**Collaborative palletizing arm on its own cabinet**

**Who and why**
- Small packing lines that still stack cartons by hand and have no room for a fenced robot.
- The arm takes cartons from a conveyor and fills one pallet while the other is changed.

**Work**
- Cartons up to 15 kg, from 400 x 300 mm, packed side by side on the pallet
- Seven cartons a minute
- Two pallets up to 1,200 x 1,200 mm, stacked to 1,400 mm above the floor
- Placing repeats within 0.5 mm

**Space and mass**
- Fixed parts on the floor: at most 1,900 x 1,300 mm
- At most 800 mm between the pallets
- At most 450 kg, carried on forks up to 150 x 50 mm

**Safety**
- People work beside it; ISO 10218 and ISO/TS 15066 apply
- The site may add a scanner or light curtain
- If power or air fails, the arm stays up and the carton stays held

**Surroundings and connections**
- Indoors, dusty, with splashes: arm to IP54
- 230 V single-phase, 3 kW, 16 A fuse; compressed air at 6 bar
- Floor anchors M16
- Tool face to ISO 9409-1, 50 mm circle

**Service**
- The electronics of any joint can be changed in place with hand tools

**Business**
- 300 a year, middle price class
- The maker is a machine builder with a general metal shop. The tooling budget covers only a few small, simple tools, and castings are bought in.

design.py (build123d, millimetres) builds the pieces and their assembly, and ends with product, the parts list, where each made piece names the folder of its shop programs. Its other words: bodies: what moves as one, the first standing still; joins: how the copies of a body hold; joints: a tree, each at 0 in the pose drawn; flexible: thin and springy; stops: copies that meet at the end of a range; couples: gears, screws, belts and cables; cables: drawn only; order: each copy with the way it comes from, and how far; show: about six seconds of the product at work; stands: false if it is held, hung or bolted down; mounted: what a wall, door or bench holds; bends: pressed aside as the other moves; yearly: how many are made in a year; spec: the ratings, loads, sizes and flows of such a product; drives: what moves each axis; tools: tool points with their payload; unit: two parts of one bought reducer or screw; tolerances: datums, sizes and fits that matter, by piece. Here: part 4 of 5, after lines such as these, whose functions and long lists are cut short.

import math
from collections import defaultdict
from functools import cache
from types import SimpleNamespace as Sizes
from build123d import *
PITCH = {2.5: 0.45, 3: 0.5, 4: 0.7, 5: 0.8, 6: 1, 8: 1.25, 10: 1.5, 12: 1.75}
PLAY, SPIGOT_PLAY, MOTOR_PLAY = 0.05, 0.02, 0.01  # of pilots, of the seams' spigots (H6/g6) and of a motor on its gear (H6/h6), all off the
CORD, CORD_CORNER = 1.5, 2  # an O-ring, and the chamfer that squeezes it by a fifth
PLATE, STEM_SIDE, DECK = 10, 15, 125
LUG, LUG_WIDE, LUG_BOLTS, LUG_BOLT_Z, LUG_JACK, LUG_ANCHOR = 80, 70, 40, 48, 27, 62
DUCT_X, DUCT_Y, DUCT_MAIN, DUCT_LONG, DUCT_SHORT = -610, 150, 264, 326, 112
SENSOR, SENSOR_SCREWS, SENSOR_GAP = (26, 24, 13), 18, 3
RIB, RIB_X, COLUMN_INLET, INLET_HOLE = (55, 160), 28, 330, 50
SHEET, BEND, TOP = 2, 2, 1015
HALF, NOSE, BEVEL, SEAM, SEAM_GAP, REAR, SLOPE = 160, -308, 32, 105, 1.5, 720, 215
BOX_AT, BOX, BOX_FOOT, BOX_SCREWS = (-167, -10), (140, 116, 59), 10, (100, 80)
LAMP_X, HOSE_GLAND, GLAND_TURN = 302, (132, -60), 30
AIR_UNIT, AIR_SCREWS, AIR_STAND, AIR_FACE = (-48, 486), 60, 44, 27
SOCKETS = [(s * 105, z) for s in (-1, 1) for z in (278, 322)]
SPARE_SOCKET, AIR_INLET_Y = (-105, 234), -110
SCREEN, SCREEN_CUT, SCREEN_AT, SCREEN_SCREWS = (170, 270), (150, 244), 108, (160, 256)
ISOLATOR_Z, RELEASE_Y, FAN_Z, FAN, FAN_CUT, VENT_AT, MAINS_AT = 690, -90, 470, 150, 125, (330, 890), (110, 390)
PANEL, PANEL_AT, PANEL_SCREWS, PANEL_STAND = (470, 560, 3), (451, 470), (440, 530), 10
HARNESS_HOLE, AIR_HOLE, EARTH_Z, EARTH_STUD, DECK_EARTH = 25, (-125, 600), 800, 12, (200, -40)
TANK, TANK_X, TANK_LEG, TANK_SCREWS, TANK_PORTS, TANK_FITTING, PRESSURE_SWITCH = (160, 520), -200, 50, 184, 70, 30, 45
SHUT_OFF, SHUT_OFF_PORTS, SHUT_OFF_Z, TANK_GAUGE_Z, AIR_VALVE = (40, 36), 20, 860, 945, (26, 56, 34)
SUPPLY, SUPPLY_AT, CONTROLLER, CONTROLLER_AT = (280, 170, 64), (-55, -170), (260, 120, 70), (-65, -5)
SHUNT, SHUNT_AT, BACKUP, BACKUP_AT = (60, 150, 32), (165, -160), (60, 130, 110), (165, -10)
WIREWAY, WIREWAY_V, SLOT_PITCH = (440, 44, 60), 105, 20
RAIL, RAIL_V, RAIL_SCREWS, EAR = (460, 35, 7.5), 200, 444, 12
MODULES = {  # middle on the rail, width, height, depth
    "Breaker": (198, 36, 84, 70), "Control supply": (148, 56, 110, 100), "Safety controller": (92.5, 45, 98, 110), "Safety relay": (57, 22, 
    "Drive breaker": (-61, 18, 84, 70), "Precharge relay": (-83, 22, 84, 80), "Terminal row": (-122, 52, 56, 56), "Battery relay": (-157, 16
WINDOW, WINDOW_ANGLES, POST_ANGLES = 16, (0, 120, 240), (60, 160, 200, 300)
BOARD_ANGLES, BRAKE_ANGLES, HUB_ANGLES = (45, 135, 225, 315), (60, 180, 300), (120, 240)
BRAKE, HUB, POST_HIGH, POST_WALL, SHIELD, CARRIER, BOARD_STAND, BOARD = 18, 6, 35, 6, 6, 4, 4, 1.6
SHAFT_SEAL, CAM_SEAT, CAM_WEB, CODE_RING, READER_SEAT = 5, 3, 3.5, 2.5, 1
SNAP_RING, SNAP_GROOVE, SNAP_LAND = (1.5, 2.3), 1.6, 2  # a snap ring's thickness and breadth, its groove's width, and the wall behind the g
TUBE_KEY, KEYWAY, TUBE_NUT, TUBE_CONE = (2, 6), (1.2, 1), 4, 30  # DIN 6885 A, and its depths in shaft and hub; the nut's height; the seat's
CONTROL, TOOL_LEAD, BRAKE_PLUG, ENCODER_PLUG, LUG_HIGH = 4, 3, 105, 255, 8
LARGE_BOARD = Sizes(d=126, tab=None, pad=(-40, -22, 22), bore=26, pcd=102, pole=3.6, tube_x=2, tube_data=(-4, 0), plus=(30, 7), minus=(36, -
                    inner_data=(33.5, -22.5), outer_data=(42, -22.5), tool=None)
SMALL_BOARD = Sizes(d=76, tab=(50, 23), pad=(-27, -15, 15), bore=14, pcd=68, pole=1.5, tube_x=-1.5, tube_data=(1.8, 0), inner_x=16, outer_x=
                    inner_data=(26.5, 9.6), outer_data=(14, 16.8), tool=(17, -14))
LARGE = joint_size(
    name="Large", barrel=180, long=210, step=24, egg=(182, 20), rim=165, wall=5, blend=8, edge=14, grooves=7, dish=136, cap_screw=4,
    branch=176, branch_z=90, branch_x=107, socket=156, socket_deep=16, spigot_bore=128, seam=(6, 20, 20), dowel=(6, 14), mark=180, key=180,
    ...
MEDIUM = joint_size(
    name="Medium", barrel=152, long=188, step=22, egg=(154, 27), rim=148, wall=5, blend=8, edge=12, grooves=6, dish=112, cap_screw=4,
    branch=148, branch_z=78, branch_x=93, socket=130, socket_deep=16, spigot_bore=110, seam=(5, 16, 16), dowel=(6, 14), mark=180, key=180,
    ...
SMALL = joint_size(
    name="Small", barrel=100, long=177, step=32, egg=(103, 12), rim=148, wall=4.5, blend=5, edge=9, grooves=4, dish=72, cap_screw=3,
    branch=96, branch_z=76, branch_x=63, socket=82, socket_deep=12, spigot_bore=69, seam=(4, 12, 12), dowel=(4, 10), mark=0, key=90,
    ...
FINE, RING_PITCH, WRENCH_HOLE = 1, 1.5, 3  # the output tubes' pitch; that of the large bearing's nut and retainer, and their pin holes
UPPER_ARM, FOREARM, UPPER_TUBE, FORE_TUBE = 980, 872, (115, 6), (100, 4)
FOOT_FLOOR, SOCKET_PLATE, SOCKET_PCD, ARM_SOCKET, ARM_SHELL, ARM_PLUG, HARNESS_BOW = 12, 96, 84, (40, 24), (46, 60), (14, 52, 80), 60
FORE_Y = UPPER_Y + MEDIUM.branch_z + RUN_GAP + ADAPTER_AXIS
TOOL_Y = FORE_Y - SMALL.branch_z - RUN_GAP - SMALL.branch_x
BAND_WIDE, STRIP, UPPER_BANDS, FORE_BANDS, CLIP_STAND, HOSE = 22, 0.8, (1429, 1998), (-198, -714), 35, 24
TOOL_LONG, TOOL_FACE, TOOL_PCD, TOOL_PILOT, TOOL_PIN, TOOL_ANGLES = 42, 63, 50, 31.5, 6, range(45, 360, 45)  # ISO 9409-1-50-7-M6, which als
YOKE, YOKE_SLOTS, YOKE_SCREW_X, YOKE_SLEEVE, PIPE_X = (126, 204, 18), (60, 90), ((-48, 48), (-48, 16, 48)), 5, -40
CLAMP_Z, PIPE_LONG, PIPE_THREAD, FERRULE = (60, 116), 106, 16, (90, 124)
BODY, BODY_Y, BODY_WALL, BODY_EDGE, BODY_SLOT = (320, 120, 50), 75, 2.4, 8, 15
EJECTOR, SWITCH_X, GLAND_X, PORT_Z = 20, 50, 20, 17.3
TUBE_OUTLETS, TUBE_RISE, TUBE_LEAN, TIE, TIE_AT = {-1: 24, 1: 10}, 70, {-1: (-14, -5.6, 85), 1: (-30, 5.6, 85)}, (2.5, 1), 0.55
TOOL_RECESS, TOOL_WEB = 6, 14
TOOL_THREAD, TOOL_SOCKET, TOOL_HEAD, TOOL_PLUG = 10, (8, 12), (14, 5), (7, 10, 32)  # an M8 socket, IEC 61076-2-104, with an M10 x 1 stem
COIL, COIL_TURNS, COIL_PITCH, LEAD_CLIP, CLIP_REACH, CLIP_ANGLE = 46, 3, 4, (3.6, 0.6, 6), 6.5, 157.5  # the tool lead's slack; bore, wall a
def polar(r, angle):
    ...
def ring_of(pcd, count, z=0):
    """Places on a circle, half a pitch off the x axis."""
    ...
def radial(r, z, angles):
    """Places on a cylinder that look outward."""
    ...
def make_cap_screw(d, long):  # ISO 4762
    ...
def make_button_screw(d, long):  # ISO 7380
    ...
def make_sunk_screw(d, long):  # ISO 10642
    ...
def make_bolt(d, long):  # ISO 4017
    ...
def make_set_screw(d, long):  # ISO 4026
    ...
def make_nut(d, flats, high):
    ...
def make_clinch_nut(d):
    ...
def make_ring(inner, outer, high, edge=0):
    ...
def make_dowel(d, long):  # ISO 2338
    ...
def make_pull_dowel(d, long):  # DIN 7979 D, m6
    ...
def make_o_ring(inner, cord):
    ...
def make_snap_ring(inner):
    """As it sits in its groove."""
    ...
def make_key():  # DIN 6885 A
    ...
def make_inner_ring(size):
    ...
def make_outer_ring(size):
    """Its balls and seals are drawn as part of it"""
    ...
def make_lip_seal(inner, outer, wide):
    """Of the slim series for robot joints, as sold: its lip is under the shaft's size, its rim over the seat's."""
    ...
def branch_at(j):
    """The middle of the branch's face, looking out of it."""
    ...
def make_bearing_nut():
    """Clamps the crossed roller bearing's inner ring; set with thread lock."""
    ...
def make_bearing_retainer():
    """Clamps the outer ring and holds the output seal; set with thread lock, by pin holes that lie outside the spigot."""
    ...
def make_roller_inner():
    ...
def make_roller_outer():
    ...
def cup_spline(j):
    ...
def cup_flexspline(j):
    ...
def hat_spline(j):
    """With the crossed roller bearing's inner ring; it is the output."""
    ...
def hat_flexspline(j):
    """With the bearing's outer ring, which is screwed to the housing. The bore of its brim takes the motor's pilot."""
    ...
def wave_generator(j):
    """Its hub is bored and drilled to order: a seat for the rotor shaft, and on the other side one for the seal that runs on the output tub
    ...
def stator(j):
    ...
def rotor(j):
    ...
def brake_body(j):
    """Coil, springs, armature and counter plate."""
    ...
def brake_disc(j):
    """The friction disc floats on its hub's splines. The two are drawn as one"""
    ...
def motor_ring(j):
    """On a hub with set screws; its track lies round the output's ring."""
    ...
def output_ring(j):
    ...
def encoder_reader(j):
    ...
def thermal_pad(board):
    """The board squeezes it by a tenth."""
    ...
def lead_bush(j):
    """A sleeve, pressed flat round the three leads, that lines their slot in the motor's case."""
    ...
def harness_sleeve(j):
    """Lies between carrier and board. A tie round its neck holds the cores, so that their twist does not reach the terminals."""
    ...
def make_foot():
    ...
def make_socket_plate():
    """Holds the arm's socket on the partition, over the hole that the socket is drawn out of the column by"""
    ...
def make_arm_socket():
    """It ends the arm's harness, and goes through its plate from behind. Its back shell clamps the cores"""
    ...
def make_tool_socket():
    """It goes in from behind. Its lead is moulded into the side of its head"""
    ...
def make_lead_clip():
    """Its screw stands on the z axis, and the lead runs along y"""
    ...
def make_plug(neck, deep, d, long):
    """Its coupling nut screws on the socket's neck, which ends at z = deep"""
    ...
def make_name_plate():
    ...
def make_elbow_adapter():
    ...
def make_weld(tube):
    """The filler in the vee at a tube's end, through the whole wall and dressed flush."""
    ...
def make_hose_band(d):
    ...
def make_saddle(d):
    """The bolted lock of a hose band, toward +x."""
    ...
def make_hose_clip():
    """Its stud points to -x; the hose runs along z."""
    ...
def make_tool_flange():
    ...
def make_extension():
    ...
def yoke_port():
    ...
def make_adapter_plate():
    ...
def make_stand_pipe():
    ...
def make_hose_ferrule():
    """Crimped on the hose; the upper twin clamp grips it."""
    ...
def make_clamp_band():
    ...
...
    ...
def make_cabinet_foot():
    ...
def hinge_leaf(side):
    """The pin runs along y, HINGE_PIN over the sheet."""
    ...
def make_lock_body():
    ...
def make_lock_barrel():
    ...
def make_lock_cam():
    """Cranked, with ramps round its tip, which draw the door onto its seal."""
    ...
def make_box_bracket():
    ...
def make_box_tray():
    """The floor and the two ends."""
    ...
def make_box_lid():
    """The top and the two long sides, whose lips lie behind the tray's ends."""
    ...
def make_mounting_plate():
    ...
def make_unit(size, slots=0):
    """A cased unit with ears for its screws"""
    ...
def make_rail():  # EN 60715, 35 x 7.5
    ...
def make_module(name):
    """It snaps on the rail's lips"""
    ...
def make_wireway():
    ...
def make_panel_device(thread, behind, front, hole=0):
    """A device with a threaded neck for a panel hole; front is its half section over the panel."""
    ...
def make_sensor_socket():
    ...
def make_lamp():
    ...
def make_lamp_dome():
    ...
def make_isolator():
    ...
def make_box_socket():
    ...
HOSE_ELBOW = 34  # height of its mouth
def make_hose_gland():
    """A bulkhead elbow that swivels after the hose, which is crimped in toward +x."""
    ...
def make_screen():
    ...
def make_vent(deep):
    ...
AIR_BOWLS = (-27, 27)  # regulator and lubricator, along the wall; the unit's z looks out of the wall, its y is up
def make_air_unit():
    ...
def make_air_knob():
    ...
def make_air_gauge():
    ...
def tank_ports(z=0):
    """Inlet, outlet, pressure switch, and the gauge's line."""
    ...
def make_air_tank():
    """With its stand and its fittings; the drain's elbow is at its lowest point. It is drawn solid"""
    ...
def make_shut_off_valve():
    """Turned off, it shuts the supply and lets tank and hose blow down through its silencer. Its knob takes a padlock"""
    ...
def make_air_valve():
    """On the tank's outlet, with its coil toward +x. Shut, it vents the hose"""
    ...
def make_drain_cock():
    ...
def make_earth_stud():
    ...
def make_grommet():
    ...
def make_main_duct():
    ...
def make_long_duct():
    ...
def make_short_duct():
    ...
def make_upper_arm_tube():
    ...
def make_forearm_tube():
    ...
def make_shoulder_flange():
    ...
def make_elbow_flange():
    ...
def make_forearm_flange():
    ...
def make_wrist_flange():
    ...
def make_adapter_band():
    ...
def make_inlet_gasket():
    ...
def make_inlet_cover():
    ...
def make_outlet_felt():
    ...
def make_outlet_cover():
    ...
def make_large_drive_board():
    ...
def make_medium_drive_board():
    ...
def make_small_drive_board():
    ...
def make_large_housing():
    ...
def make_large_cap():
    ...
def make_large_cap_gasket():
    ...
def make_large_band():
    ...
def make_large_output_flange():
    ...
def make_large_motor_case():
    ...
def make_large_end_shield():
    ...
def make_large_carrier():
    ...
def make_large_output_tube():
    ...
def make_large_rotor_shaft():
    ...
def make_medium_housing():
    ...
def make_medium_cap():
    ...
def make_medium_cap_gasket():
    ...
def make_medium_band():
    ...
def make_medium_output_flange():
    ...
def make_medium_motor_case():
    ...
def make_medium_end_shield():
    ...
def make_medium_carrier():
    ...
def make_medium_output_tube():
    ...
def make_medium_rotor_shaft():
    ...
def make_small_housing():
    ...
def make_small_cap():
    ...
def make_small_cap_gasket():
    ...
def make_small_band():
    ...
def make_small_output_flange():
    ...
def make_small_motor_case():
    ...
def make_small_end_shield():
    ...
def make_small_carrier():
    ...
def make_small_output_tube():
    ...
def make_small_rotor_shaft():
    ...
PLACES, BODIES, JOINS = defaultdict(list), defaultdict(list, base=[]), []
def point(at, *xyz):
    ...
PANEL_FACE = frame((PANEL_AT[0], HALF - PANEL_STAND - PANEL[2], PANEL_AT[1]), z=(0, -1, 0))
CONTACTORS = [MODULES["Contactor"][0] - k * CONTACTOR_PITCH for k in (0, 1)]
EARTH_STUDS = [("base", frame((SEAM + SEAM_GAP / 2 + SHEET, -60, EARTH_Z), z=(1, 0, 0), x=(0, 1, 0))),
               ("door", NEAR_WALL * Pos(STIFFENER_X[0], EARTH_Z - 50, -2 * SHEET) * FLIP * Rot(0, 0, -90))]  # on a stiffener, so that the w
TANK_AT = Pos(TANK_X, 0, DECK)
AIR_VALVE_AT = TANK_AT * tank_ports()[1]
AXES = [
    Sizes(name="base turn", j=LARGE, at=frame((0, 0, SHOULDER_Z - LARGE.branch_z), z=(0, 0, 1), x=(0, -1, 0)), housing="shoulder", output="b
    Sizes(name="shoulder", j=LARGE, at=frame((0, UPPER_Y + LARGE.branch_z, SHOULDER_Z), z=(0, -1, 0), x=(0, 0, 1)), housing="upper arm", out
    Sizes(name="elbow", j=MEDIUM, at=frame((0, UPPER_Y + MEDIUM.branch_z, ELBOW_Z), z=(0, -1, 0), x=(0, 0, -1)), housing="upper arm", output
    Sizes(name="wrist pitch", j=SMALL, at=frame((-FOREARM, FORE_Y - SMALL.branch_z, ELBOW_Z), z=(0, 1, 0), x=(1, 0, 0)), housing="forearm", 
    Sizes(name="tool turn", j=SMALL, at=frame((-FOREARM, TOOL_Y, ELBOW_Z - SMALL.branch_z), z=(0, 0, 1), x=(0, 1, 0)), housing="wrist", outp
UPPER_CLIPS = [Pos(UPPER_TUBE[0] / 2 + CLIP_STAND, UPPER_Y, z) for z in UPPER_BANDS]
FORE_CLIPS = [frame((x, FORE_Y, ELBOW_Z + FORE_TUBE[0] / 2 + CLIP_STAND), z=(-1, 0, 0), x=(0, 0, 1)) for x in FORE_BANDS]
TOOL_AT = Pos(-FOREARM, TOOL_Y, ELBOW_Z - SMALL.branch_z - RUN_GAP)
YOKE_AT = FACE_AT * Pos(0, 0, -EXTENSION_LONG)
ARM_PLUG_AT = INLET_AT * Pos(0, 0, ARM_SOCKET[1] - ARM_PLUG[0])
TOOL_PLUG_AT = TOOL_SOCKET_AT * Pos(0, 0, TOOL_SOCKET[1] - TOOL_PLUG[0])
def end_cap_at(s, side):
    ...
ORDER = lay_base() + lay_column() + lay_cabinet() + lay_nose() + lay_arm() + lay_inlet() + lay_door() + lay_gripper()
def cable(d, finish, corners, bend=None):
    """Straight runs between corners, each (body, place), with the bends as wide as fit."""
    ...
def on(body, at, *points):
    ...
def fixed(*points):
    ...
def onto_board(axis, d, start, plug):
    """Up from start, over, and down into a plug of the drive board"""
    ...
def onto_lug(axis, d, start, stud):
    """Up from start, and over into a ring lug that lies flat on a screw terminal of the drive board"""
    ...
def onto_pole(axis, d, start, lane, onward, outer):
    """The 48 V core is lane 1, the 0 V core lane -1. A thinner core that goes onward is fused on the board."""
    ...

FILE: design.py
def by_tube(axis, d, lane, onward=False):
    """From the output flange through the hollow shaft to the board"""
    board = axis.j.board
    start = (board.tube_x, lane * board.pole) if lane else board.tube_data
    return on(axis.output, axis.at, (*start, axis.j.web_z)) + (onto_pole(axis, d, start, lane, onward, False) if lane else onto_board(axis, d, start, board.inner_data))


def by_branch(axis, d, lane, onward=False):
    """From the branch, up beside the motor, to the board"""
    j = axis.j
    start = (j.lane, lane * j.board.pole) if lane else polar(j.lane, 9 if j is SMALL else -9)
    return on(axis.housing, axis.at, (*start, j.branch_z + 6)) + (onto_pole(axis, d, start, lane, onward, True) if lane else onto_board(axis, d, start, j.board.outer_data))


def joint_leads(axis):
    """Three phases; the brake's coil with the winding's thermistor; the encoder"""
    j, leads = axis.j, []
    d, rim = j.lead, max(j.case, j.board.d) / 2
    for k, finish in zip((-1, 0, 1), ("brown rubber", "black rubber", "grey rubber")):
        y, z = k * (d + 0.1), j.lead_z
        out = on(axis.housing, axis.at, (2 - j.stator / 2, y, z), (-rim - 16, y, z))
        leads.append(cable(d, finish, out + (onto_lug if j is LARGE else onto_board)(axis, d, (-rim - 16, k * j.board.phase), (j.board.motor_x, k * j.board.phase))))
    for angle, window, r, z in ((BRAKE_PLUG, WINDOW_ANGLES[1], j.brake / 2, j.shield_top + 7), (ENCODER_PLUG, WINDOW_ANGLES[2], j.reader / 2, j.carrier_z - 1.4)):
        start = polar(rim + 7, window)
        leads.append(cable(2.4, "black rubber", on(axis.housing, axis.at, (*polar(r, window), z), (*start, z)) + onto_board(axis, 2.4, start, polar(j.board.plug_r, angle))))
    return leads


def terminal(u, v, w):
    return on("base", PANEL_FACE, (u, v, w))


def module_top(name, u, w=25):
    """Down into a module's upper terminals."""
    return terminal(u, RAIL_V + MODULES[name][2] / 2 + 45, w) + terminal(u, RAIL_V + MODULES[name][2] / 2, w)


def under(name, u, w):
    """Out of the wireway, up into a module's lower terminals."""
    return terminal(u, WIREWAY_V, w) + terminal(u, RAIL_V - MODULES[name][2] / 2, w)


def down_to(size, at, u, w, v=None):
    """Out of the wireway, down into the top of a unit, or at v into its side."""
    side = at[0] + math.copysign(size[0] / 2, u - at[0])
    return terminal(u, WIREWAY_V, w) + (terminal(u, at[1] + size[1] / 2, w) if v is None else terminal(u, v, w) + terminal(side, v, w))


def trunk():
    """48 V, 0 V and the eight-core control cable, from board to board. They lie loose in the hollow shafts.

    From the base joint they hang free down the column to the socket's clamp, so that over a metre of them takes the base's twist
    """
    one, two, three, four, five = AXES
    cores, plug_x, clamp_x = [], point(ARM_PLUG_AT, 0, 0, ARM_PLUG[2])[0], point(INLET_AT, 0, 0, -ARM_SHELL[1])[0]
    for lane, finish, u in ((1, "red rubber", -112), (-1, "black rubber", -121), (0, "purple rubber", -129)):
        large, medium, small = (j.wire if lane else CONTROL for j in (LARGE, MEDIUM, SMALL))
        rise, drop = by_tube(one, large, lane), by_tube(three, small, lane, True)
        (x, y, _), (ex, _, ez) = rise[0][1], drop[0][1]
        side, high = lane * LARGE_BOARD.pole, COLUMN_INLET + (4 if lane == 0 else -2)
        row = module_top("Terminal row", u)[::-1]
        feed = row + fixed((plug_x + 60, side, row[-1][1][2]), (plug_x + 60, side, high), (plug_x, side, high))
        bow = fixed((clamp_x, side, high), (x - HARNESS_BOW, side, high), (x - HARNESS_BOW, y, high + 2 * HARNESS_BOW), (x, y, COLUMN_TOP - 2 * HARNESS_BOW))
        core = lambda d, run: cable(d, finish, run, 3.2 * d)
        cores += [core(large, feed), core(large, bow + rise),
                  core(large, by_branch(one, large, lane)[::-1] + by_tube(two, large, lane)),
                  core(medium, by_branch(two, medium, lane, True)[::-1] + by_branch(three, medium, lane)),
                  core(small, drop[::-1] + on("forearm", Pos(), (ex, FORE_Y, ez)) + by_branch(four, small, lane)),
                  core(small, by_tube(four, small, lane)[::-1] + by_branch(five, small, lane))]
    return cores


def slack_coil():
    """Out of the tool's socket, through its clip, round in loose turns that open and close as the tool turns, and in to the axis. It goes by eighths of a turn"""
    half, z = math.tan(math.radians(22.5)), TOOL_WEB - TOOL_LONG + LEAD_CLIP[0] / 2 + LEAD_CLIP[1]
    tight, heading, eighths = half * COIL / 2, CLIP_ANGLE - 67.5, 8 * COIL_TURNS
    here, points = Vector(polar(tight, heading)), [(*polar(TOOL_HEAD[0] / 2, heading), z)]
    for k, r in enumerate([tight] * 3 + [COIL / 2] * (eighths + 1) + [tight] * 3):
        corner = here + polar(half * r, heading + 45 * k)
        here = corner + polar(half * r, heading + 45 * (k + 1))
        points.append((corner.X, corner.Y, z + COIL_PITCH / 8 * min(max(k - 3, 0), eighths)))
    return on("tool", TOOL_AT, *points, (0, 0, points[-1][2]))


def tool_leads():
    """From the last board to the tool's socket, and from its plug to each body's vacuum switch and ejector"""
    five, low, apart = AXES[-1], PORT_Z - YOKE[2] - BODY[2], 1.3
    leads = [cable(TOOL_LEAD, "black rubber", slack_coil() + onto_board(five, TOOL_LEAD, (0, 0), SMALL_BOARD.tool), COIL / 2)]
    top = point(YOKE_AT.inverse() * TOOL_PLUG_AT, 0, 0, TOOL_PLUG[2])[2]
    for s in (1, -1):
        switch = [(apart, -apart, top), (apart, -apart, low + 3), (SWITCH_X - 5, -apart, low + 3)]
        ejector = [(apart, apart, top), (apart, apart, low + 22), (5, 6, low), (GLAND_X, 6, low), (GLAND_X, 6.5 - BODY_Y, low)]
        leads += [cable(2.4, "black rubber", on("tool", YOKE_AT, *[(s * x, s * y, z) for x, y, z in run]), 7.5) for run in (switch, ejector)]
    return leads

def cabinet_wiring():
    wires, back, heavy = [], lambda run: run[::-1], LARGE.wire
    wire = lambda d, colour, *runs: wires.append(cable(d, colour + " rubber", [corner for run in runs for corner in run], 3.2 * d))
    switch, (y, z) = REAR - 45, MAINS_AT
    wires.append(cable(9, "black rubber", fixed((REAR + 18, y, z), (switch + 3, y, z), (switch + 3, y, ISOLATOR_Z), (switch + 3, 11, ISOLATOR_Z)), 30))
    for colour, name, u, y in (("brown", "Breaker", 200, 5), ("blue", "Breaker", 186, 0), ("green", "Terminal row", -137, -5)):
        top = module_top(name, u, 20 if colour == "green" else 30)
        x, _, z = top[0][1]
        wire(3.5, colour, fixed((switch, y, ISOLATOR_Z), (min(x, switch - 25), y, ISOLATOR_Z), (min(x, switch - 25), y, z)), top)
    for colour, source, u, w in (("brown", "Breaker", 200, 16), ("blue", "Breaker", 183, 21), ("green", "Terminal row", -140, 26)):
        wire(3.5, colour, back(under(source, u, w)), down_to(SUPPLY, SUPPLY_AT, 100, w, -110))
        wire(2.5, colour, back(under(source, u, w + 8)), under("Control supply", 160, w + 14))
        wire(2.5, colour, back(under(source, u, w + 12)), down_to(BACKUP, BACKUP_AT, 160, w + 28))
    earth, (_, wall), (_, door) = back(module_top("Terminal row", -144, 20)), *EARTH_STUDS
    wire(3.5, "green", earth, on("base", wall, (50, 0, 90), (50, 0, 2), (5, 0, 2)))
    wire(3.5, "green", earth, fixed((240, -60, 740), (228, -125, 560), (228, -135, 840)), on("door", door, (80, 0, 8), (40, 0, 2), (5, 0, 2)))  # its loop lets the door swing
    wire(3.5, "green", earth, terminal(-144, RAIL_V + 73, 150), on("base", Pos(*DECK_EARTH, DECK), (50, 0, 90), (50, 0, 2), (5, 0, 2)))
    # The drives' supply
    wire(heavy, "red", back(down_to(SUPPLY, SUPPLY_AT, 120, 46, -200)), under("Contactor", 20, 46))
    wire(heavy, "red", back(module_top("Contactor", CONTACTORS[0], 40)), module_top("Contactor", CONTACTORS[1], 40))
    wire(heavy, "red", back(under("Contactor", -20, 56)), under("Drive breaker", -60, 40))
    wire(heavy, "red", back(module_top("Drive breaker", -61, 42)), module_top("Terminal row", -102, 30))
    wire(heavy, "black", back(down_to(SUPPLY, SUPPLY_AT, 120, 55, -220)), under("Terminal row", -120, 34))
    wire(2.5, "red", back(module_top("Contactor", CONTACTORS[0] + 12, 20)), module_top("Precharge relay", -83, 20))
    wire(2.5, "red", back(under("Precharge relay", -80, 16)), under("Contactor", -40, 16))
    for colour, u, v in (("red", -100, -120), ("black", -120, -140)):
        wire(3.5, colour, back(under("Terminal row", u, 16)), down_to(SHUNT, SHUNT_AT, 120, 16, v))
    # The safety circuit
    for name, u, w in (("Contactor", 2, 38), ("Contactor", -40, 46), ("Precharge relay", -80, 52), ("Terminal row", -100, 30)):
        wire(4, "grey", back(under("Safety relay", 60, w)), under(name, u, w))
    wire(4, "grey", back(under("Safety relay", 60, 22)), under("Safety controller", 100, 22))
    wire(4, "grey", back(down_to(BACKUP, BACKUP_AT, 140, 24)), under("Battery relay", -160, 24))
    wire(4, "grey", back(module_top("Battery relay", -157, 20)), module_top("Terminal row", -116, 14))
    wire(4, "purple", back(under("Safety controller", 80, 36)), under("Terminal row", -120, 24))
    wire(4, "purple", back(under("Safety controller", 80, 52)), down_to(CONTROLLER, CONTROLLER_AT, 20, 52))
    release = on("base", REAR_WALL, (RELEASE_Y, ISOLATOR_Z, -40), (RELEASE_Y, ISOLATOR_Z, -110))
    for name, u, w in (("Terminal row", -133, 34), ("Battery relay", -157, 42), ("Safety controller", 110, 60)):
        top = module_top(name, u, w)
        wire(4, "grey", release, fixed((top[0][1][0], -40, top[0][1][2])), top)
    # 24 V and signals
    for u, w, load in ((123, 52, down_to(CONTROLLER, CONTROLLER_AT, 40, 52)), (140, 30, under("Safety controller", 100, 30)), (123, 38, under("IO module", -180, 38)), (140, 44, under("Battery relay", -160, 44))):
        wire(4, "grey", back(under("Control supply", u, w)), load)
    wire(4, "grey", back(under("IO module", -180, 28)), down_to(CONTROLLER, CONTROLLER_AT, -120, 28))
    wire(4, "grey", back(module_top("Control supply", 135, 55)), fixed((600, 0, 770), (600, 0, FAN_Z + 56), (REAR - 50, 0, FAN_Z + 56)))
    wire(4, "grey", back(module_top("Control supply", 155, 55)), on("base", SLANT, (SCREEN_AT + 30, 40, -80), (SCREEN_AT + 30, 40, -34)))
    wire(5, "blue", terminal(20, 0, CONTROLLER[2]), terminal(20, 0, 150), on("base", SLANT, (SCREEN_AT, 0, -110), (SCREEN_AT, 0, -34)))
    for at, (name, u) in zip(button_places(), (("IO module", -182), ("IO module", -174), ("Safety controller", 80), ("Safety controller", 90))):
        top = module_top(name, u, 30)
        wire(4, "grey", on("base", at, (0, 0, -40), (0, 0, -75)), fixed((top[0][1][0] + 40, 20, top[0][1][2] + 10)), top)
    wire(4, "grey", fixed((LAMP_X, 0, TOP - 20), (LAMP_X, 0, TOP - 70)), module_top("IO module", -190, 30))
    past_tank = fixed((TANK_X, 95, 810))
    sockets = [on("base", on_nose(*at), (0, 0, -14), (0, 0, -40), (0, 30 * (at[0] < 0), -70)) + (fixed((-260, -105, 810)) + past_tank if at[0] < 0 else []) for at in (*SOCKETS, SPARE_SOCKET)]
    sockets.append(on("base", Pos(*BOX_AT, TOP + BOX_FOOT + SHEET), (14 - BOX[0] / 2, 0, 32), (0, 0, 32), (0, 0, -120)))
    sockets.append(on("base", TANK_AT * tank_ports()[2], (0, 0, PRESSURE_SWITCH), (0, 0, PRESSURE_SWITCH + 40)) + past_tank)
    sockets.append(on("base", AIR_VALVE_AT, (AIR_VALVE[2] - 8, 0, AIR_VALVE[1] - 20), (AIR_VALVE[2] - 8, 0, AIR_VALVE[1] + 30)) + past_tank)
    for k, run in enumerate(sockets):  # the two upper sockets are the safety controller's inputs for a scanner, which frees full speed, or a light curtain
        dy, dz = polar(5 * (k < 7), 360 / 7 * k)
        y, z, w = -AIR_HOLE[0] + dy, AIR_HOLE[1] + dz, 15 + 3.6 * k
        wire(4, "grey", run, fixed((-150, y, z), (170, y, z)), terminal(-225, WIREWAY_V, w), under("Safety controller", 80, w) if k in (1, 3) else under("IO module", -200, w))
    return wires


def pallet_leads():
    """Two sensors to each lower socket, through the ducts."""
    leads, z, plug = [], DECK + 6, SOCKETS[2]
    for k, at in enumerate(sensor_places()):
        (x, y, _), s = at.position, math.copysign(1, at.position.Y)
        loop = [(NOSE - 64, plug[0], plug[1]), (NOSE - 56, 125, 215), (NOSE + 6, 172, 180)] if s < 0 else [(NOSE - 44, plug[0], plug[1]), (NOSE - 30, 120, 215), (NOSE + 2, 160, 175)]
        run = [(NOSE - 32, *plug), *loop, (NOSE, DUCT_Y, z), (x, DUCT_Y, z), (x, abs(y) - SENSOR[k % 2] / 2, z)]
        leads.append(cable(3, "black rubber", fixed(*[(px, s * py, pz) for px, py, pz in run]), 10))
    return leads


def air_lines():
    """The black one is the air hose, 24 x 16. Its first loop, 850 long, lets the base turn half round with the upper arm leaning out.

    The air passes air unit, non-return bulkhead, shut-off valve, tank and solenoid valve. The controller shuts the last whenever the arm rests without a box.
    That valve stays as it is without power, so that a box which hangs on the gripper is not dropped.
    """
    (gx, gy), (hy, hz) = HOSE_GLAND, AIR_HOLE
    inlet, gauge = (on("base", TANK_AT * at, (0, 0, TANK_FITTING)) for at in tank_ports()[::3])
    over = lambda run, port: run + fixed((*port[0][1][:2], run[-1][1][2])) + port
    supplied, vented = (on("base", SHUT_OFF_AT, (0, s * SHUT_OFF_PORTS / 2, -SHUT_OFF[1]), (0, s * SHUT_OFF_PORTS / 2, -SHUT_OFF[1] - 30)) for s in (1, -1))
    onward = on("base", AIR_VALVE_AT, (0, 0, AIR_VALVE[1]), (0, 0, AIR_VALVE[1] + 40))
    vx, _, vz = onward[1][1]
    feed = on("base", on_nose(AIR_INLET_Y, AIR_UNIT[1]), (0, 0, -14), (0, 0, -60)) + fixed((NOSE + 60, AIR_INLET_Y, supplied[0][1][2])) + supplied[::-1]
    outlet = onward + fixed((vx, hy, vz), (vx, hy, hz), (190, hy, hz), (190, gy, 780), (gx, gy, 900), (gx, gy, TOP + 4))
    drain = on("base", on_nose(*AIR_UNIT), (AIR_BOWLS[0], -118, AIR_STAND), (AIR_BOWLS[0], -170, AIR_STAND)) + fixed((NOSE - 34, 20, 230), (NOSE - 40, 40, DECK + 2))
    clip = lambda body, at: on(body, at, (0, 0, 0))
    hose = (on("base", HOSE_GLAND_AT, (14, 0, HOSE_ELBOW), (27, 0, HOSE_ELBOW), (50, 0, HOSE_ELBOW)) + fixed((372, 62, 1004), (177, -403, 1072)) + on("shoulder", Pos(), (170, -300, 1245))
            + on("upper arm", UPPER_CLIPS[0], (0, 0, -49)) + clip("upper arm", UPPER_CLIPS[0]) + on("upper arm", UPPER_CLIPS[0], (0, 0, 30), (-12, 0, 170))
            + on("upper arm", UPPER_CLIPS[1], (-6, 0, -160), (0, 0, -30), (0, 0, 0), (0, 0, 26)) + on("upper arm", Pos(), (208, -170, 2215), (236, -130, 2402))
            + on("forearm", Pos(), (84, -90, 2402), (-70, -45, 2314)) + on("forearm", FORE_CLIPS[0], (0, 0, -55), (0, 0, 0), (0, 0, 30), (-10, 0, 250))
            + on("forearm", FORE_CLIPS[1], (0, 0, -30), (0, 0, 0), (0, 0, 50)) + on("forearm", Pos(), (-935, -60, 2440)) + on("wrist", Pos(), (-995, -185, 2385), (-975, -215, 2180))
            + on("tool", YOKE_AT, (PIPE_X, 0, FERRULE[1] + 32), (PIPE_X, 0, FERRULE[1])))
    sump = on("base", TANK_AT, (0, TANK_FITTING, TANK_LEG / 2)) + on("base", DRAIN_AT, (0, 0, -14))
    lines = [cable(8, "blue plastic", run) for run in (feed, over(vented, inlet), over(on("base", TANK_GAUGE_AT, (0, 0, -14), (0, 0, -50)), gauge), outlet, sump)]
    lines += [cable(4, "black rubber", drain, 60), cable(HOSE, "black rubber", hose, 5 * HOSE)]
    for s, out in TUBE_OUTLETS.items():
        start = on("tool", YOKE_AT * yoke_port(), (16, 0, out)) + on("tool", YOKE_AT, *[tube_rise(s, share) for share in (0, TIE_AT, 1)])
        port = next(p for p in (end_cap_at(s, -1) * at for at in end_ports()) if abs(p.position.Y - TOOL_Y) < BODY_Y)
        lines.append(cable(8, "clear", start + on("tool", port, (0, 0, 158), (0, 0, 10)), 36))
    return lines


CABLES = trunk() + tool_leads() + [lead for axis in AXES for lead in joint_leads(axis)] + cabinet_wiring() + pallet_leads() + air_lines()


def thread(male, d, start, end, pitch=None):
    return {"male": male, "d": d, "pitch": pitch or PITCH[d], "from": list(start), "to": list(end)}


def output_threads(j):
    return [thread(False, j.out[0], point(at, 0, 0, j.spline[1]), point(at, 0, 0, j.out[1] - j.web + 1)) for at in ring_of(j.out_pcd, j.out[2], j.out_z)]


def along_z(male, d, start, end, pitch):
    return thread(male, d, (0, 0, start), (0, 0, end), pitch)


def tube_thread(j):
    return along_z(True, j.steady[0], j.tube_z, j.web_z + FINE, FINE)


def tube_nut_thread(j):
    return along_z(False, j.steady[0], TUBE_NUT, 0, FINE)


def nut_thread(male):
    return along_z(male, LARGE.bearing[0], LARGE.race_top + LARGE.nut[1], LARGE.race_top - male, RING_PITCH)


def retainer_thread(male):
    return along_z(male, LARGE.retainer, 0, LARGE.race_z - 1, RING_PITCH)


def hub_thread(j, z):
    return [thread(False, 3, point(at), point(at, 0, 0, -4)) for at in radial(j.rear[0] / 2 + 3.5, z + HUB / 2, HUB_ANGLES)]


def saddle_thread(d):
    return [thread(False, 5, (d / 2 + 16, 0, 0), (d / 2 + 6, 0, 0))]


def fitted(face, *fits, **more):
    """A piece's tolerances: a point on the face that seats, then each close fit as (a point on its axis, diameter, band). The first fit's axis is datum B."""
    return {"general": "ISO 2768-mK", "datums": [list(face), list(fits[0][0])], "features": [{"at": list(at), "d": d, "size": band, **more} for at, d, band in fits]}


def socket_fits(j, *faces, more=()):
    return fitted(point(faces[0], 0, j.socket / 2 + 2, 0), *[(point(face, 0, 0, -2), j.socket, "H6") for face in faces], *more)


def spigot_fit(j, face, more=()):
    return fitted(face, ((0, 0, -3), j.socket - SPIGOT_PLAY, "h6"), *more)


def joint_fits(j):
    ledge = [] if j.hat else [((0, 0, j.flange_z - j.pilot / 2), j.ledge_bore, "H6")]
    skirt = [] if j.hat else [((0, 0, (j.race_z + j.race_top) / 2), j.bearing[0], "h6")]
    return {f"{j.name} housing": socket_fits(j, branch_at(j), more=ledge), f"{j.name} output flange": spigot_fit(j, (0, j.bore_seal[0] / 2 + 3, j.out_z), skirt),
            f"{j.name} motor case": fitted((0, j.centring / 2 + 1, j.flange_z), ((0, 0, j.flange_z - j.pilot / 2), j.centring - MOTOR_PLAY, "h6"), position=0.025)}


def hinge(name, on, moves, at, axis, **more):
    return {"name": name, "type": "hinge", "on": on, "moves": moves, "at": at, "axis": [round(v) for v in axis], **more}


# Each axis turns about its housing's z. Range, lasting and peak torque in N m, degrees a second.
# Lasting is the lesser of the gear's limit for mean torque and what the motor gives through the gear at 70 % efficiency.
# Peak is at most the gear's limit for starting and stopping; the drive's current is set to it.
# The ranges are the safety controller's limits, as on five-axis palletizing arms: no joint has a stop of its own. In use the motion controller also keeps the links apart and the tool plumb.
# Base and tool are held short of the half turn or so each way that the air hose allows, by the angle that a stop from full speed takes
RATINGS = {"base turn": ([-150, 150], 586, 841, 100), "shoulder": ([-125, 125], 780, 1147, 80), "elbow": ([-250, 70], 281, 459, 80),
           "wrist pitch": ([-360, 360], 52, 107, 200), "tool turn": ([-120, 120], 52, 107, 234)}
CHAIN = ["base", "shoulder", "upper arm", "forearm", "wrist", "tool"]


def copies(name, piece):
    return [at * piece for at in PLACES[name]]


if __name__ == "__main__":
    assembly = Compound(children=[
        *copies("Deck", make_deck()),  # Deck
        *copies("Crossbar deck", make_crossbar_deck()),  # Crossbar deck
        *copies("Hatch frame", make_hatch_frame()),  # Hatch frame
        *copies("Crossbar back", make_crossbar_back()),  # Crossbar back
        *copies("Cross wall", make_cross_wall()),  # Cross wall
        *copies("End wall", make_end_wall()),  # End wall
        *copies("Stem side", make_stem_side()),  # Stem side
        *copies("Fork roof", make_fork_roof()),  # Fork roof
        *copies("Crossbar front", make_crossbar_front()),  # Crossbar front
        *copies("Crossbar end", make_crossbar_end()),  # Crossbar end
        *copies("Guard", make_guard()),  # Guard
        *copies("Backing plate", make_backing_plate()),  # Backing plate
        *copies("Button screw M8x25", make_button_screw(8, 25)),  # Button screw M8x25
        *copies("Button screw M8x10", make_button_screw(8, 10)),  # Button screw M8x10
        *copies("Anchor lug", make_anchor_lug()),  # Anchor lug
        *copies("Bolt M10x20", make_bolt(10, 20)),  # Bolt M10x20
        *copies("Nut M10", make_nut(10, 16, 8.4)),  # Nut M10
        *copies("Bolt M10x50", make_bolt(10, 50)),  # Bolt M10x50
        *copies("Hatch", make_hatch()),  # Hatch
        *copies("Sunk screw M5x20", make_sunk_screw(5, 20)),  # Sunk screw M5x20
        *copies("Main duct", make_main_duct()),  # Main duct
        *copies("Long duct", make_long_duct()),  # Long duct
        *copies("Short duct", make_short_duct()),  # Short duct
        *copies("Pallet sensor", make_pallet_sensor()),  # Pallet sensor
        *copies("Cap screw M3x16", make_cap_screw(3, 16)),  # Cap screw M3x16
        *copies("Earth lug", make_ring(6.4, 12, 2)),  # Earth lug
        *copies("Spring washer M6", make_ring(6.4, 12, 0.5)),  # Spring washer M6
        *copies("Cap screw M6x12", make_cap_screw(6, 12)),  # Cap screw M6x12
        *copies("Column foot", make_column_foot()),  # Column foot
        *copies("Column tube", make_column_tube()),  # Column tube
        *copies("Column head", make_column_head()),  # Column head
        *copies("Column rib", make_column_rib()),  # Column rib
        *copies("Cap screw M10x25, thread lock", make_cap_screw(10, 25)),  # Cap screw M10x25, thread lock
        *copies("Cabinet foot", make_cabinet_foot()),  # Cabinet foot
        *copies("Far wall", make_far_wall()),  # Far wall
        *copies("Cabinet roof", make_cabinet_roof()),  # Cabinet roof
        *copies("Partition", make_partition()),  # Partition
        *copies("Door wall", make_door_wall()),  # Door wall
        *copies("Door packer", make_door_packer()),  # Door packer
        *copies("Door stop", make_door_stop()),  # Door stop
        *copies("Door seal", make_door_seal()),  # Door seal
        *copies("Standoff M5x10", make_ring(5, 7.1, PANEL_STAND)),  # Standoff M5x10
        *copies("Clinch nut M4", make_clinch_nut(4)),  # Clinch nut M4
        *copies("Earth stud", make_earth_stud()),  # Earth stud
        *copies("Nut M6", make_nut(6, 10, 5.2)),  # Nut M6
        *copies("Mounting plate", make_mounting_plate()),  # Mounting plate
        *copies("Drive supply", make_unit(SUPPLY, 14)),  # Drive supply
        *copies("Button screw M4x8", make_button_screw(4, 8)),  # Button screw M4x8
        *copies("Controller", make_unit(CONTROLLER, 12)),  # Controller
        *copies("Braking shunt", make_unit(SHUNT, 4)),  # Braking shunt
        *copies("Backup supply", make_unit(BACKUP, 4)),  # Backup supply
        *copies("Rail", make_rail()),  # Rail
        *copies("Wireway", make_wireway()),  # Wireway
        *copies("Breaker", make_module("Breaker")),  # Breaker
        *copies("Control supply", make_module("Control supply")),  # Control supply
        *copies("Safety controller", make_module("Safety controller")),  # Safety controller
        *copies("Safety relay", make_module("Safety relay")),  # Safety relay
        *copies("Contactor", make_module("Contactor")),  # Contactor
        *copies("Terminal row", make_module("Terminal row")),  # Terminal row
        *copies("IO module", make_module("IO module")),  # IO module
        *copies("Drive breaker", make_module("Drive breaker")),  # Drive breaker
        *copies("Precharge relay", make_module("Precharge relay")),  # Precharge relay
        *copies("Battery relay", make_module("Battery relay")),  # Battery relay
        *copies("Button screw M5x10", make_button_screw(5, 10)),  # Button screw M5x10
        *copies("Hose gland", make_hose_gland()),  # Hose gland
        *copies("Panel nut M22", make_nut(22, 28, 5)),  # Panel nut M22
        *copies("Lamp", make_lamp()),  # Lamp
        *copies("Lamp dome", make_lamp_dome()),  # Lamp dome
        *copies("Start button", make_panel_device(22, 40, [(14.5, 0), (14.5, 9, 1), (11, 9), (11, 11)])),  # Start button
        *copies("Pause button", make_panel_device(22, 40, [(14.5, 0), (14.5, 9, 1), (11, 9), (11, 11)])),  # Pause button
        *copies("Reset button", make_panel_device(22, 40, [(14.5, 0), (14.5, 9, 1), (11, 9), (11, 11)])),  # Reset button
        *copies("Emergency stop button", make_panel_device(22, 40, [(15, 0), (15, 10), (11, 10), (11, 18), (20, 18), (20, 28, 3), (10, 31)])),  # Emergency stop button
        *copies("Isolator", make_isolator()),  # Isolator
        *copies("Mains gland", make_panel_device(22, 12, [(14, 0), (14, 6), (12, 6), (12, 18, 3)], 10)),  # Mains gland
        *copies("Brake release switch", make_panel_device(22, 40, [(14.5, 0), (14.5, 9, 1), (9, 9), (9, 20)])),  # Brake release switch
        *copies("Touch screen", make_screen()),  # Touch screen
        *copies("Button screw M4x10", make_button_screw(4, 10)),  # Button screw M4x10
        *copies("Filter fan", make_vent(50)),  # Filter fan
        *copies("Outlet filter", make_vent(14)),  # Outlet filter
        *copies("Grommet", make_grommet()),  # Grommet
        *copies("Door", make_door()),  # Door
        *copies("Door stiffener", make_door_stiffener()),  # Door stiffener
        *copies("Lock body", make_lock_body()),  # Lock body
        *copies("Lock barrel", make_lock_barrel()),  # Lock barrel
        *copies("Panel nut M19", make_nut(19, 22, 4)),  # Panel nut M19
        *copies("Hinge pin leaf", hinge_leaf(-1)),  # Hinge pin leaf
        *copies("Hinge eye leaf", hinge_leaf(1)),  # Hinge eye leaf
        *copies("Button screw M4x6", make_button_screw(4, 6)),  # Button screw M4x6
        *copies("Lock cam", make_lock_cam()),  # Lock cam
        *copies("Button screw M4x6, thread lock", make_button_screw(4, 6)),  # Button screw M4x6, thread lock
        *copies("Air tank", make_air_tank()),  # Air tank
        *copies("Air valve", make_air_valve()),  # Air valve
        *copies("Pressure switch", make_panel_device(10, 8, [(12, 0), (12, PRESSURE_SWITCH - 10, 2), (5, PRESSURE_SWITCH - 10), (5, PRESSURE_SWITCH)])),  # Pressure switch
        *copies("Nose foot", make_nose_foot()),  # Nose foot
        *copies("Nose cover", make_nose_cover()),  # Nose cover
        *copies("Nose lid", make_nose_lid()),  # Nose lid
        *copies("Sensor socket", make_sensor_socket()),  # Sensor socket
        *copies("Panel nut M12", make_nut(12, 17, 4)),  # Panel nut M12
        *copies("Spare socket", make_panel_device(12, 14, [(9, 0), (9, 5, 1), (6, 5), (6, 9)])),  # Spare socket
        *copies("Air bulkhead", make_panel_device(16, 14, [(10.5, 0), (10.5, 5, 1), (7, 5), (7, 18), (9, 18), (9, AIR_STAND - 8)], 8.2)),  # Air bulkhead
        *copies("Shut-off valve", make_shut_off_valve()),  # Shut-off valve
        *copies("Tank gauge", make_panel_device(16, 14, [(25, 0), (25, 22, 1), (23, 22), (23, 21)])),  # Tank gauge
        *copies("Drain cock", make_drain_cock()),  # Drain cock
        *copies("Panel nut M16", make_nut(16, 19, 4)),  # Panel nut M16
        *copies("Air unit", make_air_unit()),  # Air unit
        *copies("Air knob", make_air_knob()),  # Air knob
        *copies("Air gauge", make_air_gauge()),  # Air gauge
        *copies("Box tray", make_box_tray()),  # Box tray
        *copies("Box foot", make_ring(4.3, 10, BOX_FOOT)),  # Box foot
        *copies("Box bracket", make_box_bracket()),  # Box bracket
        *copies("Clinch nut M3", make_clinch_nut(3)),  # Clinch nut M3
        *copies("Box socket", make_box_socket()),  # Box socket
        *copies("Button screw M4x20", make_button_screw(4, 20)),  # Button screw M4x20
        *copies("Box lid", make_box_lid()),  # Box lid
        *copies("Button screw M3x6", make_button_screw(3, 6)),  # Button screw M3x6
        *copies("Column cover", make_column_cover()),  # Column cover
        *copies("Riser plate", make_riser_plate()),  # Riser plate
        *copies("Dowel 8x32", make_dowel(8, 32)),  # Dowel 8x32
        *copies("Foot", make_foot()),  # Foot
        *copies("Socket plate", make_socket_plate()),  # Socket plate
        *copies("Arm socket", make_arm_socket()),  # Arm socket
        *copies("Panel nut M40", make_nut(40, 46, 5)),  # Panel nut M40
        *copies("Arm plug", make_plug(ARM_SOCKET[0], *ARM_PLUG)),  # Arm plug
        *copies("Washer M12", make_ring(13, 24, 2.5)),  # Washer M12
        *copies("Cap screw M12x55", make_cap_screw(12, 55)),  # Cap screw M12x55
        *copies("Name plate", make_name_plate()),  # Name plate
        *copies("Large rotor shaft", make_large_rotor_shaft()),  # Large rotor shaft
        *copies("Large rotor", rotor(LARGE)),  # Large rotor
        *copies("Large front bearing inner", make_inner_ring(LARGE.front)),  # Large front bearing inner
        *copies("Large front bearing outer", make_outer_ring(LARGE.front)),  # Large front bearing outer
        *copies("Large rear bearing inner", make_inner_ring(LARGE.rear)),  # Large rear bearing inner
        *copies("Large rear bearing outer", make_outer_ring(LARGE.rear)),  # Large rear bearing outer
        *copies("Large shaft snap ring", make_snap_ring(LARGE.snap[0])),  # Large shaft snap ring
        *copies("Large case snap ring", make_snap_ring(LARGE.snap[1] - 2 * SNAP_RING[1])),  # Large case snap ring
        *copies("Large motor case", make_large_motor_case()),  # Large motor case
        *copies("Large lead bush", lead_bush(LARGE)),  # Large lead bush
        *copies("Large stator", stator(LARGE)),  # Large stator
        *copies("Large wave generator", wave_generator(LARGE)),  # Large wave generator
        *copies("Large shaft seal", make_lip_seal(*LARGE.front[:2], SHAFT_SEAL)),  # Large shaft seal
        *copies("Large bore seal", make_lip_seal(*LARGE.bore_seal)),  # Large bore seal
        *copies("Large motor code ring", motor_ring(LARGE)),  # Large motor code ring
        *copies("Large wave spring", make_ring(LARGE.rear[1] - 6, LARGE.rear[1] - 0.5, 1.5)),  # Large wave spring
        *copies("Large end shield", make_large_end_shield()),  # Large end shield
        *copies("Large brake", brake_body(LARGE)),  # Large brake
        *copies("Large brake disc", brake_disc(LARGE)),  # Large brake disc
        *copies("Cap screw M3x25, thread lock", make_cap_screw(3, 25)),  # Cap screw M3x25, thread lock
        *copies("Set screw M3x5, thread lock", make_set_screw(3, 5)),  # Set screw M3x5, thread lock
        *copies("Large circular spline", cup_spline(LARGE)),  # Large circular spline
        *copies("Large flexspline", cup_flexspline(LARGE)),  # Large flexspline
        *copies("Base circular spline", cup_spline(LARGE)),  # Base circular spline
        *copies("Base flexspline", cup_flexspline(LARGE)),  # Base flexspline
        *copies("Base wave generator", wave_generator(LARGE)),  # Base wave generator

        *copies("Large housing", make_large_housing()),  # Large housing
        *copies("Large output seal", make_lip_seal(*LARGE.seal)),  # Large output seal
        *copies("Large output flange", make_large_output_flange()),  # Large output flange
        *copies("Roller bearing inner", make_roller_inner()),  # Roller bearing inner
        *copies("Roller bearing outer", make_roller_outer()),  # Roller bearing outer
        *copies("Bearing nut", make_bearing_nut()),  # Bearing nut
        *copies("Bearing retainer", make_bearing_retainer()),  # Bearing retainer
        *copies("Large output tube", make_large_output_tube()),  # Large output tube
        *copies("Large output code ring", output_ring(LARGE)),  # Large output code ring
        *copies("Key 2x2x6", make_key()),  # Key 2x2x6
        *copies("Tube nut M30, thread lock", make_nut(LARGE.steady[0], LARGE.nut_flats, TUBE_NUT)),  # Tube nut M30, thread lock
        *copies("Cap screw M5x16, thread lock", make_cap_screw(5, 16)),  # Cap screw M5x16, thread lock
        *copies("Cap screw M12x20, thread lock", make_cap_screw(12, 20)),  # Cap screw M12x20, thread lock
        *copies("Cap screw M8x35, thread lock", make_cap_screw(8, 35)),  # Cap screw M8x35, thread lock
        *copies("Large carrier", make_large_carrier()),  # Large carrier
        *copies("Large tube bearing inner", make_inner_ring(LARGE.steady)),  # Large tube bearing inner
        *copies("Large tube bearing outer", make_outer_ring(LARGE.steady)),  # Large tube bearing outer
        *copies("Standoff M3x8", make_ring(3, 4.2, 8)),  # Standoff M3x8
        *copies("Large encoder reader", encoder_reader(LARGE)),  # Large encoder reader
        *copies("Large harness sleeve", harness_sleeve(LARGE)),  # Large harness sleeve
        *copies("Cap screw M3x6, thread lock", make_cap_screw(3, 6)),  # Cap screw M3x6, thread lock
        *copies("Large thermal pad", thermal_pad(LARGE_BOARD)),  # Large thermal pad
        *copies("Large drive board", make_large_drive_board()),  # Large drive board
        *copies("O-ring 153x1.5", make_o_ring(153, CORD)),  # O-ring 153x1.5
        *copies("Large band", make_large_band()),  # Large band
        *copies("Pull dowel 6x14", make_pull_dowel(*LARGE.dowel)),  # Pull dowel 6x14
        *copies("Sunk screw M6x20, thread lock", make_sunk_screw(6, 20)),  # Sunk screw M6x20, thread lock
        *copies("Shoulder flange", make_shoulder_flange()),  # Shoulder flange
        *copies("Elbow flange", make_elbow_flange()),  # Elbow flange
        *copies("Upper arm tube", make_upper_arm_tube()),  # Upper arm tube
        *copies("Upper arm weld", make_weld(UPPER_TUBE)),  # Upper arm weld
        *copies("Medium rotor shaft", make_medium_rotor_shaft()),  # Medium rotor shaft
        *copies("Medium rotor", rotor(MEDIUM)),  # Medium rotor
        *copies("Medium front bearing inner", make_inner_ring(MEDIUM.front)),  # Medium front bearing inner
        *copies("Medium front bearing outer", make_outer_ring(MEDIUM.front)),  # Medium front bearing outer
        *copies("Medium rear bearing inner", make_inner_ring(MEDIUM.rear)),  # Medium rear bearing inner
        *copies("Medium rear bearing outer", make_outer_ring(MEDIUM.rear)),  # Medium rear bearing outer
        *copies("Medium shaft snap ring", make_snap_ring(MEDIUM.snap[0])),  # Medium shaft snap ring
        *copies("Medium case snap ring", make_snap_ring(MEDIUM.snap[1] - 2 * SNAP_RING[1])),  # Medium case snap ring
        *copies("Medium motor case", make_medium_motor_case()),  # Medium motor case
        *copies("Medium lead bush", lead_bush(MEDIUM)),  # Medium lead bush
        *copies("Medium stator", stator(MEDIUM)),  # Medium stator
        *copies("Medium wave generator", wave_generator(MEDIUM)),  # Medium wave generator
        *copies("Medium shaft seal", make_lip_seal(*MEDIUM.front[:2], SHAFT_SEAL)),  # Medium shaft seal
        *copies("Medium bore seal", make_lip_seal(*MEDIUM.bore_seal)),  # Medium bore seal
        *copies("Medium motor code ring", motor_ring(MEDIUM)),  # Medium motor code ring
        *copies("Medium wave spring", make_ring(MEDIUM.rear[1] - 6, MEDIUM.rear[1] - 0.5, 1.5)),  # Medium wave spring
        *copies("Medium end shield", make_medium_end_shield()),  # Medium end shield
        *copies("Medium brake", brake_body(MEDIUM)),  # Medium brake
        *copies("Medium brake disc", brake_disc(MEDIUM)),  # Medium brake disc
        *copies("Medium circular spline", hat_spline(MEDIUM)),  # Medium circular spline
        *copies("Medium flexspline", hat_flexspline(MEDIUM)),  # Medium flexspline
        *copies("Medium housing", make_medium_housing()),  # Medium housing
        *copies("Medium output seal", make_lip_seal(*MEDIUM.seal)),  # Medium output seal
        *copies("Medium output flange", make_medium_output_flange()),  # Medium output flange
        *copies("Medium output tube", make_medium_output_tube()),  # Medium output tube
        *copies("Medium output code ring", output_ring(MEDIUM)),  # Medium output code ring
        *copies("Tube nut M25, thread lock", make_nut(MEDIUM.steady[0], MEDIUM.nut_flats, TUBE_NUT)),  # Tube nut M25, thread lock
        *copies("Cap screw M5x30, thread lock", make_cap_screw(5, 30)),  # Cap screw M5x30, thread lock
        *copies("Cap screw M5x45, thread lock", make_cap_screw(5, 45)),  # Cap screw M5x45, thread lock
        *copies("Cap screw M6x20, thread lock", make_cap_screw(6, 20)),  # Cap screw M6x20, thread lock
        *copies("Medium carrier", make_medium_carrier()),  # Medium carrier
        *copies("Medium tube bearing inner", make_inner_ring(MEDIUM.steady)),  # Medium tube bearing inner
        *copies("Medium tube bearing outer", make_outer_ring(MEDIUM.steady)),  # Medium tube bearing outer
        *copies("Medium encoder reader", encoder_reader(MEDIUM)),  # Medium encoder reader
        *copies("Medium harness sleeve", harness_sleeve(MEDIUM)),  # Medium harness sleeve
        *copies("Medium drive board", make_medium_drive_board()),  # Medium drive board
        *copies("O-ring 127x1.5", make_o_ring(127, CORD)),  # O-ring 127x1.5
        *copies("Medium band", make_medium_band()),  # Medium band
        *copies("Sunk screw M5x16, thread lock", make_sunk_screw(5, 16)),  # Sunk screw M5x16, thread lock
        *copies("Elbow adapter", make_elbow_adapter()),  # Elbow adapter
        *copies("Adapter band", make_adapter_band()),  # Adapter band
        *copies("Forearm flange", make_forearm_flange()),  # Forearm flange
        *copies("Wrist flange", make_wrist_flange()),  # Wrist flange
        *copies("Forearm tube", make_forearm_tube()),  # Forearm tube
        *copies("Forearm weld", make_weld(FORE_TUBE)),  # Forearm weld
        *copies("Small rotor shaft", make_small_rotor_shaft()),  # Small rotor shaft
        *copies("Small rotor", rotor(SMALL)),  # Small rotor
        *copies("Small front bearing inner", make_inner_ring(SMALL.front)),  # Small front bearing inner
        *copies("Small front bearing outer", make_outer_ring(SMALL.front)),  # Small front bearing outer
        *copies("Small rear bearing inner", make_inner_ring(SMALL.rear)),  # Small rear bearing inner
        *copies("Small rear bearing outer", make_outer_ring(SMALL.rear)),  # Small rear bearing outer
        *copies("Small shaft snap ring", make_snap_ring(SMALL.snap[0])),  # Small shaft snap ring
        *copies("Small case snap ring", make_snap_ring(SMALL.snap[1] - 2 * SNAP_RING[1])),  # Small case snap ring
        *copies("Small motor case", make_small_motor_case()),  # Small motor case
        *copies("Small lead bush", lead_bush(SMALL)),  # Small lead bush
        *copies("Small stator", stator(SMALL)),  # Small stator
        *copies("Small wave generator", wave_generator(SMALL)),  # Small wave generator
        *copies("Small shaft seal", make_lip_seal(*SMALL.front[:2], SHAFT_SEAL)),  # Small shaft seal
        *copies("Small bore seal", make_lip_seal(*SMALL.bore_seal)),  # Small bore seal
        *copies("Small motor code ring", motor_ring(SMALL)),  # Small motor code ring
        *copies("Small wave spring", make_ring(SMALL.rear[1] - 6, SMALL.rear[1] - 0.5, 1.5)),  # Small wave spring
        *copies("Small end shield", make_small_end_shield()),  # Small end shield
        *copies("Small brake", brake_body(SMALL)),  # Small brake
        *copies("Small brake disc", brake_disc(SMALL)),  # Small brake disc
        *copies("Cap screw M3x12, thread lock", make_cap_screw(3, 12)),  # Cap screw M3x12, thread lock
        *copies("Small circular spline", hat_spline(SMALL)),  # Small circular spline
        *copies("Small flexspline", hat_flexspline(SMALL)),  # Small flexspline
        *copies("Small housing", make_small_housing()),  # Small housing
        *copies("Small output seal", make_lip_seal(*SMALL.seal)),  # Small output seal
        *copies("Small output flange", make_small_output_flange()),  # Small output flange
        *copies("Small output tube", make_small_output_tube()),  # Small output tube
        *copies("Small output code ring", output_ring(SMALL)),  # Small output code ring
        *copies("Tube nut M15, thread lock", make_nut(SMALL.steady[0], SMALL.nut_flats, TUBE_NUT)),  # Tube nut M15, thread lock
        *copies("Cap screw M2.5x10, thread lock", make_cap_screw(2.5, 10)),  # Cap screw M2.5x10, thread lock
        *copies("Cap screw M3x20, thread lock", make_cap_screw(3, 20)),  # Cap screw M3x20, thread lock
        *copies("Cap screw M3x35, thread lock", make_cap_screw(3, 35)),  # Cap screw M3x35, thread lock
        *copies("Cap screw M4x12, thread lock", make_cap_screw(4, 12)),  # Cap screw M4x12, thread lock
        *copies("Small carrier", make_small_carrier()),  # Small carrier
        *copies("Small tube bearing inner", make_inner_ring(SMALL.steady)),  # Small tube bearing inner
        *copies("Small tube bearing outer", make_outer_ring(SMALL.steady)),  # Small tube bearing outer
        *copies("Small encoder reader", encoder_reader(SMALL)),  # Small encoder reader
        *copies("Small harness sleeve", harness_sleeve(SMALL)),  # Small harness sleeve
        *copies("Small thermal pad", thermal_pad(SMALL_BOARD)),  # Small thermal pad
        *copies("Small drive board", make_small_drive_board()),  # Small drive board
        *copies("O-ring 79x1.5", make_o_ring(79, CORD)),  # O-ring 79x1.5
        *copies("Small band", make_small_band()),  # Small band
        *copies("Pull dowel 4x10", make_pull_dowel(*SMALL.dowel)),  # Pull dowel 4x10
        *copies("Sunk screw M4x12, thread lock", make_sunk_screw(4, 12)),  # Sunk screw M4x12, thread lock
        *copies("Tool flange", make_tool_flange()),  # Tool flange
        *copies("Tool socket", make_tool_socket()),  # Tool socket
        *copies("Panel nut M10", make_nut(10, 13, 3)),  # Panel nut M10
        *copies("Lead clip", make_lead_clip()),  # Lead clip
        *copies("Button screw M3x6, thread lock", make_button_screw(3, 6)),  # Button screw M3x6, thread lock
        *copies("Tool plug", make_plug(TOOL_SOCKET[0], *TOOL_PLUG)),  # Tool plug
        *copies("Large cap gasket", make_large_cap_gasket()),  # Large cap gasket
        *copies("Large cap", make_large_cap()),  # Large cap
        *copies("Cap screw M4x35", make_cap_screw(4, 35)),  # Cap screw M4x35
        *copies("Cap screw M4x60", make_cap_screw(4, 60)),  # Cap screw M4x60
        *copies("Medium cap gasket", make_medium_cap_gasket()),  # Medium cap gasket
        *copies("Medium cap", make_medium_cap()),  # Medium cap
        *copies("Cap screw M4x30", make_cap_screw(4, 30)),  # Cap screw M4x30
        *copies("Cap screw M4x55", make_cap_screw(4, 55)),  # Cap screw M4x55
        *copies("Small cap gasket", make_small_cap_gasket()),  # Small cap gasket
        *copies("Small cap", make_small_cap()),  # Small cap
        *copies("Cap screw M3x25", make_cap_screw(3, 25)),  # Cap screw M3x25
        *copies("Cap screw M3x35", make_cap_screw(3, 35)),  # Cap screw M3x35
        *copies("Upper arm hose band", make_hose_band(UPPER_TUBE[0])),  # Upper arm hose band
        *copies("Upper arm saddle", make_saddle(UPPER_TUBE[0])),  # Upper arm saddle
        *copies("Hose clip", make_hose_clip()),  # Hose clip
        *copies("Forearm hose band", make_hose_band(FORE_TUBE[0])),  # Forearm hose band
        *copies("Forearm saddle", make_saddle(FORE_TUBE[0])),  # Forearm saddle
        *copies("Dowel 6x14", make_dowel(6, 14)),  # Dowel 6x14
        *copies("Extension", make_extension()),  # Extension
        *copies("Stand pipe", make_stand_pipe()),  # Stand pipe
        *copies("Adapter plate", make_adapter_plate()),  # Adapter plate
        *copies("Hose ferrule", make_hose_ferrule()),  # Hose ferrule
        *copies("Twin elbow", make_twin_elbow()),  # Twin elbow
        *copies("Cap screw M5x25, thread lock", make_cap_screw(5, 25)),  # Cap screw M5x25, thread lock
        *copies("Slot nut", make_slot_nut()),  # Slot nut
        *copies("Screw sleeve", make_ring(5.3, 8, YOKE_SLEEVE)),  # Screw sleeve
        *copies("Gripper body", make_gripper_body()),  # Gripper body
        *copies("Vacuum switch", make_vacuum_switch()),  # Vacuum switch
        *copies("Lead gland", make_panel_device(6, 3.5, [(4.5, 0), (4.5, 7), (3.5, 10)], 2.6)),  # Lead gland
        *copies("End gasket", make_end_gasket()),  # End gasket
        *copies("Inlet cap", make_inlet_cap()),  # Inlet cap
        *copies("Cap screw M4x25, thread lock", make_cap_screw(4, 25)),  # Cap screw M4x25, thread lock
        *copies("Inlet gasket", make_inlet_gasket()),  # Inlet gasket
        *copies("Inlet cover", make_inlet_cover()),  # Inlet cover
        *copies("Button screw M3x10, thread lock", make_button_screw(3, 10)),  # Button screw M3x10, thread lock
        *copies("Ejector", make_ejector()),  # Ejector
        *copies("Outlet cap", make_outlet_cap()),  # Outlet cap
        *copies("Outlet felt", make_outlet_felt()),  # Outlet felt
        *copies("Outlet cover", make_outlet_cover()),  # Outlet cover
        *copies("Port plug", make_set_screw(8, 6)),  # Port plug
        *copies("Push fitting", make_push_fitting(8)),  # Push fitting
        *copies("Cup nipple", make_nipple()),  # Cup nipple
        *copies("Suction cup", make_cup()),  # Suction cup
        *copies("Clamp liner", make_clamp_liner()),  # Clamp liner
        *copies("Clamp band", make_clamp_band()),  # Clamp band
        *copies("Tube tie", make_tube_tie()),  # Tube tie
    ])

product = {
    "name": "Collaborative palletizing robot arm on a cabinet",
    "yearly": 300,
    "pieces": {
        "Deck": {"folder": "deck", "material": "mild steel S235", "finish": "#17181a paint"},
        "Crossbar deck": {"folder": "crossbar_deck", "material": "mild steel S235", "finish": "#17181a paint"},
        "Hatch frame": {"folder": "hatch_frame", "material": "mild steel S235", "finish": "#17181a paint"},
        "Crossbar back": {"folder": "crossbar_back", "material": "mild steel S235", "finish": "#17181a paint"},
        "Cross wall": {"folder": "cross_wall", "material": "mild steel S235", "finish": "#17181a paint"},
        "End wall": {"folder": "end_wall", "material": "mild steel S235", "finish": "#17181a paint"},
        "Stem side": {"folder": "stem_side", "material": "mild steel S235", "finish": "#17181a paint"},
        "Fork roof": {"folder": "fork_roof", "material": "mild steel S235", "finish": "#17181a paint"},
        "Crossbar front": {"folder": "crossbar_front", "material": "mild steel S235", "finish": "#17181a paint"},
        "Crossbar end": {"folder": "crossbar_end", "material": "mild steel S235", "finish": "#17181a paint"},
        "Guard": {"folder": "guard", "material": "mild steel S235", "finish": "#17181a paint"},
        "Backing plate": {"folder": "backing_plate", "material": "mild steel S235", "finish": "#17181a paint"},
        "Button screw M8x25": {"bought": "ISO7380 M8x25", "finish": "zinc steel"},
        "Button screw M8x10": {"bought": "ISO7380 M8x10", "finish": "zinc steel"},
        "Anchor lug": {"folder": "anchor_lug", "material": "mild steel S235", "finish": "#17181a paint", "threads": [thread(False, 10, (LUG_JACK, 0, PLATE), (LUG_JACK, 0, 0))]},
        "Bolt M10x20": {"bought": "ISO4017 M10x20"},
        "Nut M10": {"bought": "ISO4032 M10"},
        "Bolt M10x50": {"bought": "ISO4017 M10x50"},
